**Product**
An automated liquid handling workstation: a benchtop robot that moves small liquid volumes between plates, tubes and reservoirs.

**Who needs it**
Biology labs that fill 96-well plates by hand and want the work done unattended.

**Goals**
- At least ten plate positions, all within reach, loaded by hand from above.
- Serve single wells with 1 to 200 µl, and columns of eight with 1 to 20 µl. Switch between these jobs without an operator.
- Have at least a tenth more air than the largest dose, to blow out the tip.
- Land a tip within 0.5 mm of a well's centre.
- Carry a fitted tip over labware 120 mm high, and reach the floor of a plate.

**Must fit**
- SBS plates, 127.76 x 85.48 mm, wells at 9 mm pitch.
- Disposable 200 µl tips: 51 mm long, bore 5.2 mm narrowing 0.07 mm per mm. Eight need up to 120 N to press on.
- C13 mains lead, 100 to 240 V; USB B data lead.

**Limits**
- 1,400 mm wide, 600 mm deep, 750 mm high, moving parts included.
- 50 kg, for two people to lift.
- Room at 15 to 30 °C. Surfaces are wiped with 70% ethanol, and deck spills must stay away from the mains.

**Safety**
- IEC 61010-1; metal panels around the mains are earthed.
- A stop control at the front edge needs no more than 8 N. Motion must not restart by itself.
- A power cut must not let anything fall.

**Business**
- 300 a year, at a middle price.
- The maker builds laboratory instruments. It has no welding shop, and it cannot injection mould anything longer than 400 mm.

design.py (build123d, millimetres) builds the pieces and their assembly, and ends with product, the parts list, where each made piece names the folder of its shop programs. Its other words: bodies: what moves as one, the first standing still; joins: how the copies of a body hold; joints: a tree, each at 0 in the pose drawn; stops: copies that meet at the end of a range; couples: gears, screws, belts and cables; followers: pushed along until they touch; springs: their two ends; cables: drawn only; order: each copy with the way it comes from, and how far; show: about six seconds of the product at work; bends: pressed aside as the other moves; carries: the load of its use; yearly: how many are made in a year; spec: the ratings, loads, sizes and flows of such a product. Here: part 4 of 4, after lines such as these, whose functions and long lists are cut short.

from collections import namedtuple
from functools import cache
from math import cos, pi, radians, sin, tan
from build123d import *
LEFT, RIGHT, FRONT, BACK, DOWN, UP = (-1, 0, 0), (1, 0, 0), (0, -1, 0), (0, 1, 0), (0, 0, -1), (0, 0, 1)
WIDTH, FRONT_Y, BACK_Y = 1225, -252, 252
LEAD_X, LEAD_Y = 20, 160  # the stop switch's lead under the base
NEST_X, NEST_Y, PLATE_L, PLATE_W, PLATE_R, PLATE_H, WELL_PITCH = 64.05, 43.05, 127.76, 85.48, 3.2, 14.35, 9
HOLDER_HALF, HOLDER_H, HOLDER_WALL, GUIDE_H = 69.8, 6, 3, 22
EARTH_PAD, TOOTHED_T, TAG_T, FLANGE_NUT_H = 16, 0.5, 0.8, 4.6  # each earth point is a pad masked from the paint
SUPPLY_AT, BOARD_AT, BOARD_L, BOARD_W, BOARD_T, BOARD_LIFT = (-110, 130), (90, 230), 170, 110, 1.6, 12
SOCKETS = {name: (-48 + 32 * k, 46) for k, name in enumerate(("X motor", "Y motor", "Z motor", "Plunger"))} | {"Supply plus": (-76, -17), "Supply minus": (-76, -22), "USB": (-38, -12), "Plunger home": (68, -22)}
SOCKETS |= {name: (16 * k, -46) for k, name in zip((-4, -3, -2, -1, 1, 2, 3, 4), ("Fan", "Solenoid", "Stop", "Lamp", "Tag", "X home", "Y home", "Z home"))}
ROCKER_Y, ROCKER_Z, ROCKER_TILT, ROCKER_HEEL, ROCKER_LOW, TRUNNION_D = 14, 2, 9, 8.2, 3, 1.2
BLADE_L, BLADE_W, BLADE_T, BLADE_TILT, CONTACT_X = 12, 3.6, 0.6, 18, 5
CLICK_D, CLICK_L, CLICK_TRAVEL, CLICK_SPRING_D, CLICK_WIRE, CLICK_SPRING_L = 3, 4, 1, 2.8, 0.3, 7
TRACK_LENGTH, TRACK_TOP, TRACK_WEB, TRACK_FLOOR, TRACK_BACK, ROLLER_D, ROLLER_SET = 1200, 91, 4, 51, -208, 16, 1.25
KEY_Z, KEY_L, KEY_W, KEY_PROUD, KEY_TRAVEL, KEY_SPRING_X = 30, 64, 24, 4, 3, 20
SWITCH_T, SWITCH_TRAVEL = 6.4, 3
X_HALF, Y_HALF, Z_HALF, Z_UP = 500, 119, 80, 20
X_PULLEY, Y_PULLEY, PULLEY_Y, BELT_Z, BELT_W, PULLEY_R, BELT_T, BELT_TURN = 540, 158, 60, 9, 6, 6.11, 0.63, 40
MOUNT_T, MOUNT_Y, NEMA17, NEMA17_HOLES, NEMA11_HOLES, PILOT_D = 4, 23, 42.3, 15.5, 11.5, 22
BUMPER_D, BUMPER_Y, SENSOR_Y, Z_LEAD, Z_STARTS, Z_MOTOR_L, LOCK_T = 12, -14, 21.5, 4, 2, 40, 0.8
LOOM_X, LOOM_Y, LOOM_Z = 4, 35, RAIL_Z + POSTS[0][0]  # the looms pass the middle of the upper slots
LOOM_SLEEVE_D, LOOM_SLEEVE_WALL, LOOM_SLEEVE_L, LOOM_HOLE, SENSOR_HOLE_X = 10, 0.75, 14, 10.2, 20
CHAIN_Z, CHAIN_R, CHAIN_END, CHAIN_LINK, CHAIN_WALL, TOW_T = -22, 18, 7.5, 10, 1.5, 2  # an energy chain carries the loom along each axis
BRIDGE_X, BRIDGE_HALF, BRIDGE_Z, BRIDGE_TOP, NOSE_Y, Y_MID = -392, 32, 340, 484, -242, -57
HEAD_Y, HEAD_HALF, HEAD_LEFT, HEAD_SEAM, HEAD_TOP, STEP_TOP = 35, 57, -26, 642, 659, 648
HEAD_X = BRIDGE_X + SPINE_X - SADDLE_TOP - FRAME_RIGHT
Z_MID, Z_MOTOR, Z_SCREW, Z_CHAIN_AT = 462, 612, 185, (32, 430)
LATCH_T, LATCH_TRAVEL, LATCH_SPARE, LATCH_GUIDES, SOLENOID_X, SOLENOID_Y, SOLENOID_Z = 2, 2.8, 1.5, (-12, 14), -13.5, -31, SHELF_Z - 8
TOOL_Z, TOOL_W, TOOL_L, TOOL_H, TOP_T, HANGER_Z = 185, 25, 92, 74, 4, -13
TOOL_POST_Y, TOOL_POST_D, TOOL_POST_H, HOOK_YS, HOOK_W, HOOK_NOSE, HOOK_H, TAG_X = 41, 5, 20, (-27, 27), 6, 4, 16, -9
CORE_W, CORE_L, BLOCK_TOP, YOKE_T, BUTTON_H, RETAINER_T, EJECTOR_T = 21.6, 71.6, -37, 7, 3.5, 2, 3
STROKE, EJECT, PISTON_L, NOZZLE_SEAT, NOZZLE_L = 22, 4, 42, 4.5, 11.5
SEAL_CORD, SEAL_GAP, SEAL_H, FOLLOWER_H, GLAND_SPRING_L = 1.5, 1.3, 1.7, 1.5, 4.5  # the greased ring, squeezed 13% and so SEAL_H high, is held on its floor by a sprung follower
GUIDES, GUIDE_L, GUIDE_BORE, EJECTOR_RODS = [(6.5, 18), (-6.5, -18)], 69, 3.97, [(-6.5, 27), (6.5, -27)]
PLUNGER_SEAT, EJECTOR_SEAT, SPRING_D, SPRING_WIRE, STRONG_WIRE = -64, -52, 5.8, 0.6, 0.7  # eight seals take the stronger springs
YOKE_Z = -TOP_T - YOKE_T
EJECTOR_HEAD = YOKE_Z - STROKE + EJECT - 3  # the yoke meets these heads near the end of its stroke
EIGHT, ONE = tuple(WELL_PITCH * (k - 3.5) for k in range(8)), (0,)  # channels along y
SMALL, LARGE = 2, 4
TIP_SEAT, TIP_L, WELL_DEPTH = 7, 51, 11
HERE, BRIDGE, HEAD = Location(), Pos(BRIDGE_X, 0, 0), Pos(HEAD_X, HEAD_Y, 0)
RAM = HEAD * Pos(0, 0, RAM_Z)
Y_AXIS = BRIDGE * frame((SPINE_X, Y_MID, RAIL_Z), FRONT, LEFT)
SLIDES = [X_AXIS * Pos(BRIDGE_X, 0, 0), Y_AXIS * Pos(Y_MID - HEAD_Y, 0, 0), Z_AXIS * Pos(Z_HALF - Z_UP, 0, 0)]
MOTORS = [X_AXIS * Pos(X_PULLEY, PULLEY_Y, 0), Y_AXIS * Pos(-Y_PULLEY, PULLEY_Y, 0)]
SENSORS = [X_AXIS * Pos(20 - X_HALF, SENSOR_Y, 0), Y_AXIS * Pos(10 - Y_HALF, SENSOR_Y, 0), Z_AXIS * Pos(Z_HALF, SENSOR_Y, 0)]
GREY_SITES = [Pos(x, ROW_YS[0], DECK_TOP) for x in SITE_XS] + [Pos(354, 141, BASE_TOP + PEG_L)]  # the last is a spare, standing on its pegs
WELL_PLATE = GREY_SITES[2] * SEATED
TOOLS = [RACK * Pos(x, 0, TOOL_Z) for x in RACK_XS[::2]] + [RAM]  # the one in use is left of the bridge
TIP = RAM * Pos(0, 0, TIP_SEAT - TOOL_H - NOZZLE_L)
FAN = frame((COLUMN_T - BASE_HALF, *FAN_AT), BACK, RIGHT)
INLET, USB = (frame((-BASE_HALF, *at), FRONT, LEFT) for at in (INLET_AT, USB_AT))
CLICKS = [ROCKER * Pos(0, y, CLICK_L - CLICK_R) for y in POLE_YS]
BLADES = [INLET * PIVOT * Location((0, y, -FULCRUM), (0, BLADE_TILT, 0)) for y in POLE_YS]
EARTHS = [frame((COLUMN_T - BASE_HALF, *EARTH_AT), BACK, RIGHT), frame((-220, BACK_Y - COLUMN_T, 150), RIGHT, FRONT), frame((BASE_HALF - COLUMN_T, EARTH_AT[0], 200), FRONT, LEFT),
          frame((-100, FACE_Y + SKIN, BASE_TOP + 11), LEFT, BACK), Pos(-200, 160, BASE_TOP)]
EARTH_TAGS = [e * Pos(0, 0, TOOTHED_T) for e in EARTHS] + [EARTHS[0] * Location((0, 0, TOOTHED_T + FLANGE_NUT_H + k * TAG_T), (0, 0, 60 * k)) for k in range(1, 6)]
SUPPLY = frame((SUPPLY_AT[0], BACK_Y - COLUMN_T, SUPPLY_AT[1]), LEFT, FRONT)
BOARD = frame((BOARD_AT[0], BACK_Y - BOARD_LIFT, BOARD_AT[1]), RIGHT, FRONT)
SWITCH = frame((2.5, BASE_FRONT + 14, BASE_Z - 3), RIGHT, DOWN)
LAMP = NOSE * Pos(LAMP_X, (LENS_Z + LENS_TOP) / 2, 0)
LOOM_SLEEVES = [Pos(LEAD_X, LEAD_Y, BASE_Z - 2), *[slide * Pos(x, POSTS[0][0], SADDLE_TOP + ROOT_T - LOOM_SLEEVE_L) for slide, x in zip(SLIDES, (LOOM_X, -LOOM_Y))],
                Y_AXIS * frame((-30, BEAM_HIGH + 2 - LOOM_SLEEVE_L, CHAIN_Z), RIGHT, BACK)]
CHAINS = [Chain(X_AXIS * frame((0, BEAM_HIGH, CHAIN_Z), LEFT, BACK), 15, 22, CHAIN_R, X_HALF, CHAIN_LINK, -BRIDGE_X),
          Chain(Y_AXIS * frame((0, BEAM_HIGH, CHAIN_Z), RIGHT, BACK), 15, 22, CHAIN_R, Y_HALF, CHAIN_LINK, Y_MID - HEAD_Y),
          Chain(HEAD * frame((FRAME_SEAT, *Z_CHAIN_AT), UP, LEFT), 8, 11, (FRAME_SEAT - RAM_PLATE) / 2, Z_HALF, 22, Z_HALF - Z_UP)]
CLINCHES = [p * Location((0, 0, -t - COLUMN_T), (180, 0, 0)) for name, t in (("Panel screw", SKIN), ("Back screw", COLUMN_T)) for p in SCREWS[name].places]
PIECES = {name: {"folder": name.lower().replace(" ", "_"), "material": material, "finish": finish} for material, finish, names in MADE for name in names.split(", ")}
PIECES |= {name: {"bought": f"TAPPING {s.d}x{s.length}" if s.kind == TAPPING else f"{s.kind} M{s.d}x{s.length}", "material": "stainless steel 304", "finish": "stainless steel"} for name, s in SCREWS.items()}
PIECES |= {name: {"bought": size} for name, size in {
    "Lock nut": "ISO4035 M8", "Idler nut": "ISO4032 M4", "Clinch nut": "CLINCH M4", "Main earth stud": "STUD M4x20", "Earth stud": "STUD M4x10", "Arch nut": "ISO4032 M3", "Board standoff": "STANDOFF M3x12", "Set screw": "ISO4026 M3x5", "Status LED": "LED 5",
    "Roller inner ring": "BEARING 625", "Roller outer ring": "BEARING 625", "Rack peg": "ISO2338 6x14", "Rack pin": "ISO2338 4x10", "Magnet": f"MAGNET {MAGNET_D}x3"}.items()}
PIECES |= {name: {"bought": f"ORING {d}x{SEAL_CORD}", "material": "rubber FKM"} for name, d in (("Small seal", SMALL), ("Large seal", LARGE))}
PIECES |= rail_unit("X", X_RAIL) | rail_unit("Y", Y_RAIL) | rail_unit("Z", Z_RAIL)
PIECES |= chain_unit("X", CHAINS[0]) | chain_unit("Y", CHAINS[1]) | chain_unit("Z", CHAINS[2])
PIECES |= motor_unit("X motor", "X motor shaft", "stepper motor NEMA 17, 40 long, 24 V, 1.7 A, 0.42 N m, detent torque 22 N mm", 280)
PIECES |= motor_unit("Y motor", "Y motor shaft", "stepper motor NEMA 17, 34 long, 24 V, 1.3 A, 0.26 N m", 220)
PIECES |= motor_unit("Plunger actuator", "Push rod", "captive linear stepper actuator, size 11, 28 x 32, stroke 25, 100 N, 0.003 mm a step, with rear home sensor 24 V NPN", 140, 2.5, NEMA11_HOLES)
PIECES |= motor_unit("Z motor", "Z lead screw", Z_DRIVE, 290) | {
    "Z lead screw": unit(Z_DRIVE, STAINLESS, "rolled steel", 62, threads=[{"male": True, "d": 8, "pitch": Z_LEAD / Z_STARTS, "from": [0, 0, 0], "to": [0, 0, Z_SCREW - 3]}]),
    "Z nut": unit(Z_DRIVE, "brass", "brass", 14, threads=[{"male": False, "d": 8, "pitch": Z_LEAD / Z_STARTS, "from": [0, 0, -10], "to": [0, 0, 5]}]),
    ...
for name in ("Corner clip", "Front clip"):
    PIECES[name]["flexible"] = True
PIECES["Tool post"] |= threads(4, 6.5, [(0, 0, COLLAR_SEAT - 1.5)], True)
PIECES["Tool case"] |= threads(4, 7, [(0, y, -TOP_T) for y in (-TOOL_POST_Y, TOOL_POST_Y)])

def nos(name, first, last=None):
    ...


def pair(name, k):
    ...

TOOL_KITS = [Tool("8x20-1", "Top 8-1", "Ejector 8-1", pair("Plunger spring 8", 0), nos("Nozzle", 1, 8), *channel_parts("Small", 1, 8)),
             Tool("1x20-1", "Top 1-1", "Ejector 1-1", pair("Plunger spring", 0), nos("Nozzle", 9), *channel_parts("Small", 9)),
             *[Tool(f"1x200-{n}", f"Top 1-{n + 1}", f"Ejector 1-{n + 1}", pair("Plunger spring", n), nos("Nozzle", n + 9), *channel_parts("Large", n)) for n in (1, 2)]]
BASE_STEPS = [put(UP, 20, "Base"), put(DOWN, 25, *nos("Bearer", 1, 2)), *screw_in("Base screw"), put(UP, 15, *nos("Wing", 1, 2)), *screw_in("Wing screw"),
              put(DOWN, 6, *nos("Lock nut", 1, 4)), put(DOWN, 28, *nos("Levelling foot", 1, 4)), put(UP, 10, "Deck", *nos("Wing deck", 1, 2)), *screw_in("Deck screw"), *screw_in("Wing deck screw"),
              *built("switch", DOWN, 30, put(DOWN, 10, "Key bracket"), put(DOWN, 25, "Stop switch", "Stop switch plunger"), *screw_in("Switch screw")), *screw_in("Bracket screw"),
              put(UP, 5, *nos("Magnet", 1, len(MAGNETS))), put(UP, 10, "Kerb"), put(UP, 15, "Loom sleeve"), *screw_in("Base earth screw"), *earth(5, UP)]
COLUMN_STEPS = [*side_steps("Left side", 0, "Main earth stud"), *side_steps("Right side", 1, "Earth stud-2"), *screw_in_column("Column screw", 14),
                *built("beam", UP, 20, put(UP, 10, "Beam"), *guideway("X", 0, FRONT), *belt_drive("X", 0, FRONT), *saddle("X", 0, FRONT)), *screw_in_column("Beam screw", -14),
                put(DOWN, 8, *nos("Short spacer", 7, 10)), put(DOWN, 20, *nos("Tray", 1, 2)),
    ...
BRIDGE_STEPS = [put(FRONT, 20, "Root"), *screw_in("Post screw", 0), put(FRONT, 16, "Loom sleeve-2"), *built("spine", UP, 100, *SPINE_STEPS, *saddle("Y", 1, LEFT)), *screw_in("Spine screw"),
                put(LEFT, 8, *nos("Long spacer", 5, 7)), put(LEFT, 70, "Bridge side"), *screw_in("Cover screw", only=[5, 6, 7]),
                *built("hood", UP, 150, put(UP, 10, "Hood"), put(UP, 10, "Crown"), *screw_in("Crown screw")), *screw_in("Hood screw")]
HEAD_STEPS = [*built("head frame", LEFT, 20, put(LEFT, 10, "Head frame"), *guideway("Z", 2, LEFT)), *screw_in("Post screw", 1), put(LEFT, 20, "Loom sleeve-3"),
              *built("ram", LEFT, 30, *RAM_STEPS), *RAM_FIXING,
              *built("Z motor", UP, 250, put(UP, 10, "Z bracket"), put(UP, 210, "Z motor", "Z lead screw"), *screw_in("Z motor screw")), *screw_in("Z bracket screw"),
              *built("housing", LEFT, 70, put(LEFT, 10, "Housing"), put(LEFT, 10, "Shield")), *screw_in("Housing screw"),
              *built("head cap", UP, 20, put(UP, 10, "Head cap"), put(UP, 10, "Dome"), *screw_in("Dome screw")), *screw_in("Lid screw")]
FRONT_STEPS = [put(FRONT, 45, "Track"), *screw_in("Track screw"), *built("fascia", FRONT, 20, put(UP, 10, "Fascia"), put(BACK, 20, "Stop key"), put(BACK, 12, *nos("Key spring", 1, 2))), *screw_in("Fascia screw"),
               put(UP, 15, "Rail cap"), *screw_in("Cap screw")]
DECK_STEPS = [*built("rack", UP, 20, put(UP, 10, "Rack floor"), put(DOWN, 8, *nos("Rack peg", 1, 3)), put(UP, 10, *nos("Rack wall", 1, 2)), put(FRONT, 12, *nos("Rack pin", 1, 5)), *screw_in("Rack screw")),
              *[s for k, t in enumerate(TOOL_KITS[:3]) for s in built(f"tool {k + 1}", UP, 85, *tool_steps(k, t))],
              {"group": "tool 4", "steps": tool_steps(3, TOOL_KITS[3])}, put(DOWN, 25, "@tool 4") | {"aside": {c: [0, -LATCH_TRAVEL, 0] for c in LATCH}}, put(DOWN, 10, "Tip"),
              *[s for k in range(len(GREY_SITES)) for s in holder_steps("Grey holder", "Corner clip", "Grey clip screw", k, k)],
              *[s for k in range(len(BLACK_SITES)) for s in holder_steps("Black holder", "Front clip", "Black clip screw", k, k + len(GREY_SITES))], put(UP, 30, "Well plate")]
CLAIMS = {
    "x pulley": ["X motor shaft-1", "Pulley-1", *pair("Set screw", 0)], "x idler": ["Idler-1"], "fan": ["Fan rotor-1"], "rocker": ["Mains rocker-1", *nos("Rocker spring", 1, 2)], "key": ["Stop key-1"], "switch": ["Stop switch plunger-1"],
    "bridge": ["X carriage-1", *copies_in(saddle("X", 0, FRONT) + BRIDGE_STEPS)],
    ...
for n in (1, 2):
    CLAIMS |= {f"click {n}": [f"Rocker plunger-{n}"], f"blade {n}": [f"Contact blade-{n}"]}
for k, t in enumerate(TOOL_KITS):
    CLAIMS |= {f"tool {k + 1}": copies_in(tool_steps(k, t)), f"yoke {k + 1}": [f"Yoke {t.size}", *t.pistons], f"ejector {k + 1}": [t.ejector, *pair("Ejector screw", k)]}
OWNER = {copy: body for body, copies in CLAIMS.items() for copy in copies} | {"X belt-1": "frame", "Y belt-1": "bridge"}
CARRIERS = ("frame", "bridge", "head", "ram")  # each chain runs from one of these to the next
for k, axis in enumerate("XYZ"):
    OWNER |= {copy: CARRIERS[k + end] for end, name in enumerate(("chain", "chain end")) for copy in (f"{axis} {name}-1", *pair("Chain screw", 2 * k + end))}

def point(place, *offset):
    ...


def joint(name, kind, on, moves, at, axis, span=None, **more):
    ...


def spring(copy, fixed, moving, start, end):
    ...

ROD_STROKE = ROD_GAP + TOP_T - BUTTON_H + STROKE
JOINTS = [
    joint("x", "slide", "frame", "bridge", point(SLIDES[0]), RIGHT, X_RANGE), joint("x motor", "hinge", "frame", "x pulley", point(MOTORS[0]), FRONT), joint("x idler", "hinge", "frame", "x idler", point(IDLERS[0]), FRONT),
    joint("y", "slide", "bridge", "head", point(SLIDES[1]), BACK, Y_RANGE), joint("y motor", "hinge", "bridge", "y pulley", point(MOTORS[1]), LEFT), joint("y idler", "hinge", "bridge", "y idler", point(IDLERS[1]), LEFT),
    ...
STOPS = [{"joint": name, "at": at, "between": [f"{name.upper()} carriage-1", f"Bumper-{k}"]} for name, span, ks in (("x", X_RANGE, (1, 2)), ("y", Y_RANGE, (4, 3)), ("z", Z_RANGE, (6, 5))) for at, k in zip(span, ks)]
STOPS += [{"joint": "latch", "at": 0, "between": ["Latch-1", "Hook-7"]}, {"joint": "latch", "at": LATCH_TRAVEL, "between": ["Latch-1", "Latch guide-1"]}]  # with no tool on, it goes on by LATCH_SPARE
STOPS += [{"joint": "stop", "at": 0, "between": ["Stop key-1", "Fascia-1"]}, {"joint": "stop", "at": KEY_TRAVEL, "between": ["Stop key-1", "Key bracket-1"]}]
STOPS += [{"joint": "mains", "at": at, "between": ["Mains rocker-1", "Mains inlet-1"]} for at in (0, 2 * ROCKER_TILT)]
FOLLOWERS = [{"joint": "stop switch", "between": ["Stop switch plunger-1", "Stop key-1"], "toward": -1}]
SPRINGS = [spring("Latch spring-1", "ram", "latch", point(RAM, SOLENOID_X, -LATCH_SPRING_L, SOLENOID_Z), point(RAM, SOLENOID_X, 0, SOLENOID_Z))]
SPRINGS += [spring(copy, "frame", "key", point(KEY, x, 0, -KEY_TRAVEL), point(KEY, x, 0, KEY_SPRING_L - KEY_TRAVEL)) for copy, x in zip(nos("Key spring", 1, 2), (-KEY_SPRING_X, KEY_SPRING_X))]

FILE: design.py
JOINS = [["Strip-1", "Base-1", "glue"], ["Shield-1", "Housing-1", "glue"], ["Lens-1", "Nose-1", "glue"], ["Inlay-1", "Nose-1", "glue"], ["Status LED-1", "Leg-1", "glue"], ["Contact block-1", "Ram foot-1", "glue"], ["Mains inlet-1", "Left side-1", "snap"],
         *[[c, seat, "glue"] for c, seat in zip(nos("Loom sleeve", 1, 4), ("Base-1", "Root-1", "Head frame-1", "Spine-1"))],
         ["Kerb-1", "Base-1", "glue"], ["Cover rib-1", "Beam cover-1", "glue"], ["Slot bar-1", "Slot plate-1", "glue"], ["Main earth stud-1", "Left side-1", "press"],  # studs, nuts and standoffs are clinched
         *[[c, seat, "press"] for c, seat in zip(nos("Earth stud", 1, 3), ("Back panel-1", "Right side-1", "Front panel-1"))],
         *[[f"Clinch nut-{k + 1}", "Left side-1" if p.position.X < 0 else "Right side-1", "press"] for k, p in enumerate(CLINCHES)],
         *[[c, "Back panel-1", "press"] for c in nos("Board standoff", 1, 6)], *[[c, "Rack floor-1", "press"] for c in nos("Rack peg", 1, 3)],
         *[[c, "Rack wall-1", "press"] for c in nos("Rack pin", 1, 5)], ["Rack floor-1", "Wing deck-1", "rests"], ["Grey holder-7", "Wing-2", "rests"],
         *[[c, seat, "glue"] for c, seat in zip(nos("Magnet", 1, 12), 2 * ["Wing deck-1", *4 * ["Deck-1"], "Wing deck-2"])],
         *[[c, seat, "glue"] for c, seat in zip(nos("Keeper", 1, 12), nos("Grey holder", 1, 7) + nos("Black holder", 1, 5))],
         *[[f"Keeper-{n}", f"Magnet-{n}", "magnet"] for n in (1, 2, 3, 5, 6, 8, 9, 10, 11, 12)]]

for n, (place, fulcrum) in enumerate(zip(CLICKS, BLADES), 1):
    click, blade, touching = f"click {n}", f"blade {n}", [f"Rocker plunger-{n}", f"Contact blade-{n}"]
    JOINTS += [joint(click, "slide", "rocker", click, point(place), list(Plane(place).z_dir), [0, CLICK_TRAVEL]), joint(blade, "hinge", "frame", blade, point(fulcrum), UP, [-2 * BLADE_TILT, 0])]
    FOLLOWERS += [{"joint": click, "between": touching, "toward": -1}, {"joint": blade, "between": touching[::-1], "toward": -1}]
    SPRINGS += [spring(f"Rocker spring-{n}", "rocker", click, point(place, 0, 0, CLICK_SPRING_L), point(place))]
for k, (t, place) in enumerate(zip(TOOL_KITS, TOOLS)):
    tool, yoke, ejector, block_copy, yoke_copy = f"tool {k + 1}", f"yoke {k + 1}", f"ejector {k + 1}", f"Block {t.size}", f"Yoke {t.size}"
    if place is RAM:
        JOINTS += [joint(tool, "slide", "ram", tool, point(place), DOWN, [0, 30], comes_out=True, after={"latch": LATCH_TRAVEL}, holds_by=[pair("Hook", k)[0], "Latch-1"]),
                   joint("tip", "slide", tool, "tip", point(TIP), DOWN, [0, 12], comes_out=True, holds_by=["Tip-1", t.nozzles[0]])]
        FOLLOWERS += [{"joint": f"plunger {k + 1}", "between": [yoke_copy, "Push rod-1"], "toward": -1}]
    else:
        JOINTS += [joint(tool, "slide", "frame", tool, point(place), UP, [0, 110], loose=True, after={"x": X_HALF})]
    JOINTS += [joint(f"plunger {k + 1}", "slide", tool, yoke, point(place), DOWN, [0, STROKE]), joint(ejector, "slide", tool, ejector, point(place), DOWN, [0, EJECT])]
    STOPS += [{"joint": f"plunger {k + 1}", "at": 0, "between": [yoke_copy, t.top]}, {"joint": ejector, "at": 0, "between": [t.ejector, block_copy]}]
    FOLLOWERS += [{"joint": ejector, "between": [pair("Ejector screw", k)[0], yoke_copy], "toward": -1}]
    SPRINGS += [spring(c, tool, yoke, point(place, x, y, PLUNGER_SEAT), point(place, x, y, YOKE_Z)) for c, (x, y) in zip(t.springs, GUIDES)]
    SPRINGS += [spring(c, tool, ejector, point(place, x, y, EJECTOR_SEAT), point(place, x, y, EJECTOR_HEAD)) for c, (x, y) in zip(pair("Ejector spring", k), EJECTOR_RODS)]
    SPRINGS += [spring(c, tool, tool, point(place, 0, y, BLOCK_TOP - GLAND_SPRING_L), point(place, 0, y, BLOCK_TOP)) for c, y in zip(t.gland_springs, ONE if k else EIGHT)]
    JOINS += [[c, block_copy, "press"] for c in pair("Guide pin", k)] + [[c, yoke_copy, "glue"] for c in t.pistons]
    JOINS += [[c, block_copy, "glue"] for c in t.nozzles] + [[f"Tool tag-{k + 1}", t.top, "glue"]]
FOLLOWERS += [{"joint": "tip", "between": ["Tip-1", TOOL_KITS[-1].ejector], "toward": -1}]  # only friction holds the tip: once pushed 0.6 it drops, and does not come back


def via(body, place, *offsets):
    return [(body, point(place, *offset)) for offset in offsets]


def cable(d, colour, stations):
    at = [Vector(p) for _, p in stations]
    ways = [(at[min(k + 1, len(at) - 1)] - at[max(k - 1, 0)]).normalized() for k in range(len(at))]
    return {"d": d, "finish": f"{colour} rubber", "through": [[body, p, [round(v, 2) for v in way]] for (body, p), way in zip(stations, ways)]}


def plug(name, shift=0):
    x, y = SOCKETS[name]
    return via("frame", BOARD, (x + shift, y, BOARD_T + (0 if name == "Lamp" else 6)), (x + shift, y, 35.5))


def leads(name, count, across, route):
    """Single leads from a socket's pins to a part, where they end side by side."""
    (body, end), shifts = route[-1], [PIN_PITCH * (k - (count - 1) / 2) for k in range(count)]
    return [cable(1.2 if count == 4 else 1, colour, plug(name, shift) + route[:-1] + [(body, point(Pos(end), *Vector(across) * shift))])
            for shift, colour in zip(shifts, ("black", "red", "blue", "white"))]


def terminal(k):
    return via("frame", SUPPLY, (71, 9.5 * k, 40), (71, 9.5 * k, 20))


def inlet_pin(x, y):
    return via("frame", INLET, (x, y, -32), (x, y, -45))


def through_chain(k, start):
    """From x = start at the fixed end, round the bend, to the same place at the moving end."""
    c = CHAINS[k]
    bend, low, high = (c.at + c.half) / 2 + c.spare, c.height / 2, c.height / 2 + 2 * c.radius
    return via(CARRIERS[k], c.place, (start, 0, low), (bend, 0, low), (bend + c.radius, 0, low + c.radius), (bend, 0, high)) + via(CARRIERS[k + 1], c.place, (c.at + start, 0, high))


def down_tow_arm(k, x):
    """Behind the belt and under the saddle's shelf."""
    return via(CARRIERS[k + 1], SLIDES[k], (x, 76, -12), (x, 50, -3), (x, 41.5, 4), (x, 34, 12.5))


def out_to_sensor(k):
    return via(CARRIERS[k], SENSORS[k], (SENSOR_HOLE_X, 0, -7), (SENSOR_HOLE_X, 0, 1), (13, 0, 3.5))


def through_sleeve(body, k):
    return via(body, LOOM_SLEEVES[k], (0, 0, 0), (0, 0, LOOM_SLEEVE_L))


def bond(k):
    return via("frame", EARTH_TAGS[k], (0, 14, TAG_T / 2), (0, 22, 10))


# Wiring
# The looms are tied to the ends of their chains. Each part has its own plug at the board, fitted after threading; the leads of a loom are drawn on one line
IN_BEAM = via("frame", HERE, (90, 204.5, 330), (90, 204.5, 380), (90, 204.5, 424))
IN_SPINE = IN_BEAM + through_chain(0, -CHAIN_END) + down_tow_arm(0, 12) + through_sleeve("bridge", 1) + via("bridge", BRIDGE, (7, 100, LOOM_Z))
ON_SPINE = IN_SPINE + via("bridge", LOOM_SLEEVES[3], (-15, 0, -12)) + through_sleeve("bridge", 3)
IN_HEAD = ON_SPINE + through_chain(1, -CHAIN_END) + down_tow_arm(1, -12) + via("head", LOOM_SLEEVES[2], (0, 4, -9)) + through_sleeve("head", 2) + via("head", HEAD, (36, LOOM_Y - 1, LOOM_Z + 4))
IN_RAM = IN_HEAD + through_chain(2, -CHAIN_END) + via("ram", RAM, (11, 36, 130))
UNDER_SHELF = IN_RAM + via("ram", RAM, (10, 42, 45), (10, 41, 27))
PIN_PITCH, POWER_LEAD = 2.5, 2.5
CABLES = [
    cable(POWER_LEAD, "brown", inlet_pin(7, -15.5) + terminal(3)), cable(POWER_LEAD, "blue", inlet_pin(-7, -15.5) + terminal(2)),
    cable(POWER_LEAD, "green", inlet_pin(0, -11.5) + bond(0)[::-1]), cable(POWER_LEAD, "green", bond(5) + terminal(1)),
    *[cable(POWER_LEAD, "green", bond(5 + k) + bond(k)[::-1]) for k in range(1, len(EARTHS))],
    *[cable(c.height, "black", through_chain(k, CHAIN_LINK)) for k, c in enumerate(CHAINS)],
    cable(POWER_LEAD, "red", plug("Supply plus") + terminal(-3)), cable(POWER_LEAD, "black", plug("Supply minus") + terminal(-1)),
    cable(4, "grey", plug("USB") + via("frame", USB, (0, 0, -60), (0, 0, -30))),
    *leads("Fan", 2, BACK, via("frame", FAN, (0, -36, 40), (0, -30, 20))),
    cable(3, "black", plug("Stop") + via("frame", HERE, (LEAD_X, LEAD_Y + 2, 70)) + through_sleeve("frame", 0)[::-1]
          + via("frame", HERE, *[(LEAD_X, y, KEY_Z - 2) for y in (145, -165, -203)]) + via("frame", SWITCH, (8, -9.3, SWITCH_T / 2))),
    *leads("X motor", 4, UP, IN_BEAM + via("frame", MOTORS[0], (-400, -10, -32), (-40, 0, -32), (-NEMA17 / 2, 0, -32))),
    *leads("X home", 3, UP, IN_BEAM + via("frame", SENSORS[0], (500, 10, -42), (35, 10, -42), (SENSOR_HOLE_X, 0, -38)) + out_to_sensor(0)),
    *leads("Y motor", 4, UP, ON_SPINE + via("bridge", MOTORS[1], (110, -14, -26), (NEMA17 / 2, 0, -28))),
    *leads("Y home", 3, UP, IN_SPINE + out_to_sensor(1)),
    *leads("Lamp", 2, RIGHT, ON_SPINE + via("bridge", Y_AXIS, (-26, 43, -16), (-16, 40, -9), (-6, 40, -9), (125, 40, -9), (140, 40, -9)) + via("bridge", LAMP, (0, 0, -18), (0, 0, -4))),
    *leads("Z motor", 4, RIGHT, IN_HEAD + via("head", HEAD, (35, 39.3, 412), (35, 39.3, 422), (35, 39.3, 590), (35, 39.3, 600), (12, 38, 625), (0, NEMA17 / 2, Z_MOTOR + Z_MOTOR_L - 8))),
    *leads("Z home", 3, BACK, IN_HEAD + via("head", SENSORS[2], (-125, 0, 2), (-13, 0, 3.5))),
    *leads("Plunger", 4, RIGHT, IN_RAM + via("ram", RAM, (0, 24, 70), (0, 14, 66))),
    *leads("Plunger home", 3, UP, IN_RAM + via("ram", RAM, (0, 22, 84), (0, 10, 79))),
    *leads("Solenoid", 2, BACK, UNDER_SHELF + via("ram", RAM, (10, -20, SOLENOID_Z), (SOLENOID_X + 8, SOLENOID_Y, SOLENOID_Z))),
    *leads("Tag", 2, BACK, UNDER_SHELF + via("ram", RAM, (-8, 20, 22), (TAG_X - 1, 12, 7.5)))]


def over_well(column, row):
    x, y, _ = point(WELL_PLATE, WELL_PITCH * (column - 6.5), WELL_PITCH * (4.5 - row), 0)
    return {"x motor": (x - HEAD_X) * 360 / BELT_TURN, "y motor": (HEAD_Y - y) * 360 / BELT_TURN}


def step(seconds, move):
    return {"move": move, "seconds": seconds}


def act(name, joint_name, span, grip, at, hold, by, curve):
    return {"act": name, "joint": joint_name, "from": span[0], "to": span[1], "grip": grip, "at": at, "hold": hold, "by": by, "curve": curve, "source": "worked"}


IN_WELL = TIP.position.Z - TIP_L - (WELL_PLATE.position.Z + PLATE_H - WELL_DEPTH + 2)
TOP, DIP, HOP, FULL = {"z motor": -Z_UP * 360 / Z_LEAD}, {"z motor": IN_WELL * 360 / Z_LEAD}, {"z motor": (IN_WELL - 35) * 360 / Z_LEAD}, ROD_STROKE - STROKE + 200 / (pi * LARGE ** 2 / 4)
SHOW = [{"light": True, "seconds": 0.2}, step(0.3, TOP), step(1.1, over_well(1, 1) | {"rod": FULL}), step(0.9, DIP), step(0.5, {"rod": 0}), step(0.4, HOP), step(0.6, over_well(12, 8)), step(0.4, DIP),
        step(0.5, {"rod": ROD_STROKE - EJECT}), step(0.7, TOP), step(1, over_well(45, -15) | {"rod": 0})]
ACTS = [
    act("rocker switch on", "mains", (0, 2 * ROCKER_TILT), "Mains rocker-1", point(INLET, 7.5, ROCKER_Y, 6.2), "Base-1",
        [*nos("Rocker spring", 1, 2), *[[f"Rocker plunger-{n}", f"Contact blade-{n}"] for n in (1, 2)]], [[0, 5.2], [5.6, 4.6], [ROCKER_TILT, 1.3], [10.5, 0], [12.4, -1.6], [2 * ROCKER_TILT, -2.2]]),
    act("lift a holder off its magnet", "holder", (0, 40), "Grey holder-4", point(GREY_SITES[3], 0, 0, HOLDER_H), "Base-1", ["Magnet-4"], [[0, 25], [1, 11], [5, 1.2], [40, 0.6]]),
    act("lift", "tool 3", (110, 0), "Tool case-3", point(TOOLS[2], 0, 0, -20), "Rack floor-1", [], [[110, -4.8], [0, -4.8]]),
    act("plate in nest", "plate", (30, 0), "Well plate-1", point(WELL_PLATE, 0, 0, PLATE_H), "Grey holder-3", [["Corner clip-3", "Well plate-1"]], [[30, -0.4], [4, -0.4], [1, 3.5], [0, 1.5]]),
    act("tip on", "tip", (12, 0), "Tip-1", point(TIP, 0, 0, -5), "Tool case-4", [["Tip-1", "Nozzle-11"]], [[12, 0], [0.6, 0], [0, 12]]),
    act("plunger first stop", "plunger 3", (0, STROKE - EJECT), "Yoke 1x200-1", point(TOOLS[2], 0, 0, BUTTON_H - TOP_T), "Tool case-3", TOOL_KITS[2].springs, [[0, 8.4], [STROKE - EJECT, 19]]),
    act("key press", "stop", (0, KEY_TRAVEL), "Stop key-1", [0, FRONT_Y - KEY_PROUD, KEY_Z], "Base-1", [*nos("Key spring", 1, 2), "bought snap action"], [[0, 1.8], [1, 4.2], [1.1, 3.4], [KEY_TRAVEL, 5.6]]),
    act("push the idle bridge aside", "x", (0, X_HALF), "Hood-1", point(BRIDGE, BRIDGE_HALF, 60, 420), "Base-1",
        ["X motor-1", "X belt-1", ["X carriage-1", "X rail-1"]], [[0, 9], [5, 6], [X_HALF, 6]])]  # the belt turns the idle stepper against its rotor's magnet; nothing latches the bridge
SPEC = {
    "size": [WIDTH, 505, 675], "grams": 40800, "volts": 230, "watts": 150,
    "mates": [["Grey holder-3", "SBS nest"], ["Black holder-1", "SBS nest"], ["Well plate-1", "SBS plate"], ["Well plate-1", "wells 96"], ["Block 8x20-1", "pitch 9"], ["Nozzle-1", "tip cone 200"]],
    "wetted": ["Tip-1", "Well plate-1"], "meets": ["water", "ethanol"], "range_c": [15, 30],
    "work": [{"drive": "x motor", "by": "motor", "out": "x", "travel": BELT_TURN, "newtons": 20, "rated": 370}, {"drive": "y motor", "by": "motor", "out": "y", "travel": BELT_TURN, "newtons": 12, "rated": 260},
             {"drive": "z motor", "by": "motor", "out": "z", "travel": Z_LEAD, "newtons": 120, "rated": 370},  # travel for one turn; torque at the drivers' 1.5 A at most
             {"drive": "rod", "by": "motor", "out": "plunger 4", "travel": STROKE, "newtons": 87, "rated": 100}],  # springs, seals and the stripping of eight tips
    "loads": [{"on": "Ram foot-1", "newtons": 120, "way": UP}],  # eight tips are pressed on
    "flows": [{"of": "air", "bar": 0.1, "in": point(RAM, 0, 0, 8 - TOOL_H), "out": point(RAM, 0, 0, 1 - TOOL_H - NOZZLE_L), "bore": 1.5}],
    "acts": ACTS}
product = {
    "name": "Open-deck liquid handling workstation",
    "yearly": 300,
    "pieces": PIECES,
    "bodies": {body: [c for c in OWNER if OWNER[c] == body] for body in ("frame", *CLAIMS)},
    "joins": JOINS,
    "joints": JOINTS,
    "stops": STOPS,
    "couples": [{"follows": "x", "drive": "x motor", "ratio": BELT_TURN / 360, "between": ["Belt clamp-1", "Pulley-1"], "belt": "X belt-1"},
                {"follows": "x idler", "drive": "x motor", "between": ["Idler-1", "Pulley-1"], "belt": "X belt-1"},
                {"follows": "y", "drive": "y motor", "ratio": -BELT_TURN / 360, "between": ["Belt clamp-2", "Pulley-2"], "belt": "Y belt-1"},
                {"follows": "y idler", "drive": "y motor", "between": ["Idler-2", "Pulley-2"], "belt": "Y belt-1"},
                {"follows": "z", "drive": "z motor", "ratio": Z_LEAD / 360, "starts": Z_STARTS, "between": ["Z nut-1", "Z lead screw-1"]},  # without current, friction and the motor's detent hold the ram
                {"follows": "roller", "drive": "x", "ratio": -360 / (pi * ROLLER_D), "between": ["Roller outer ring-1", "Track-1"], "friction": True}],
    "followers": FOLLOWERS,
    "springs": SPRINGS,
    "bends": [["Corner clip-3", "Well plate-1"]],
    "order": BASE_STEPS + COLUMN_STEPS + BRIDGE_STEPS + HEAD_STEPS + FRONT_STEPS + DECK_STEPS,
    "cables": CABLES,
    "carries": [{"on": ["Black holder-2"], "newtons": 120}],
    "show": SHOW,
    "spec": SPEC,
}
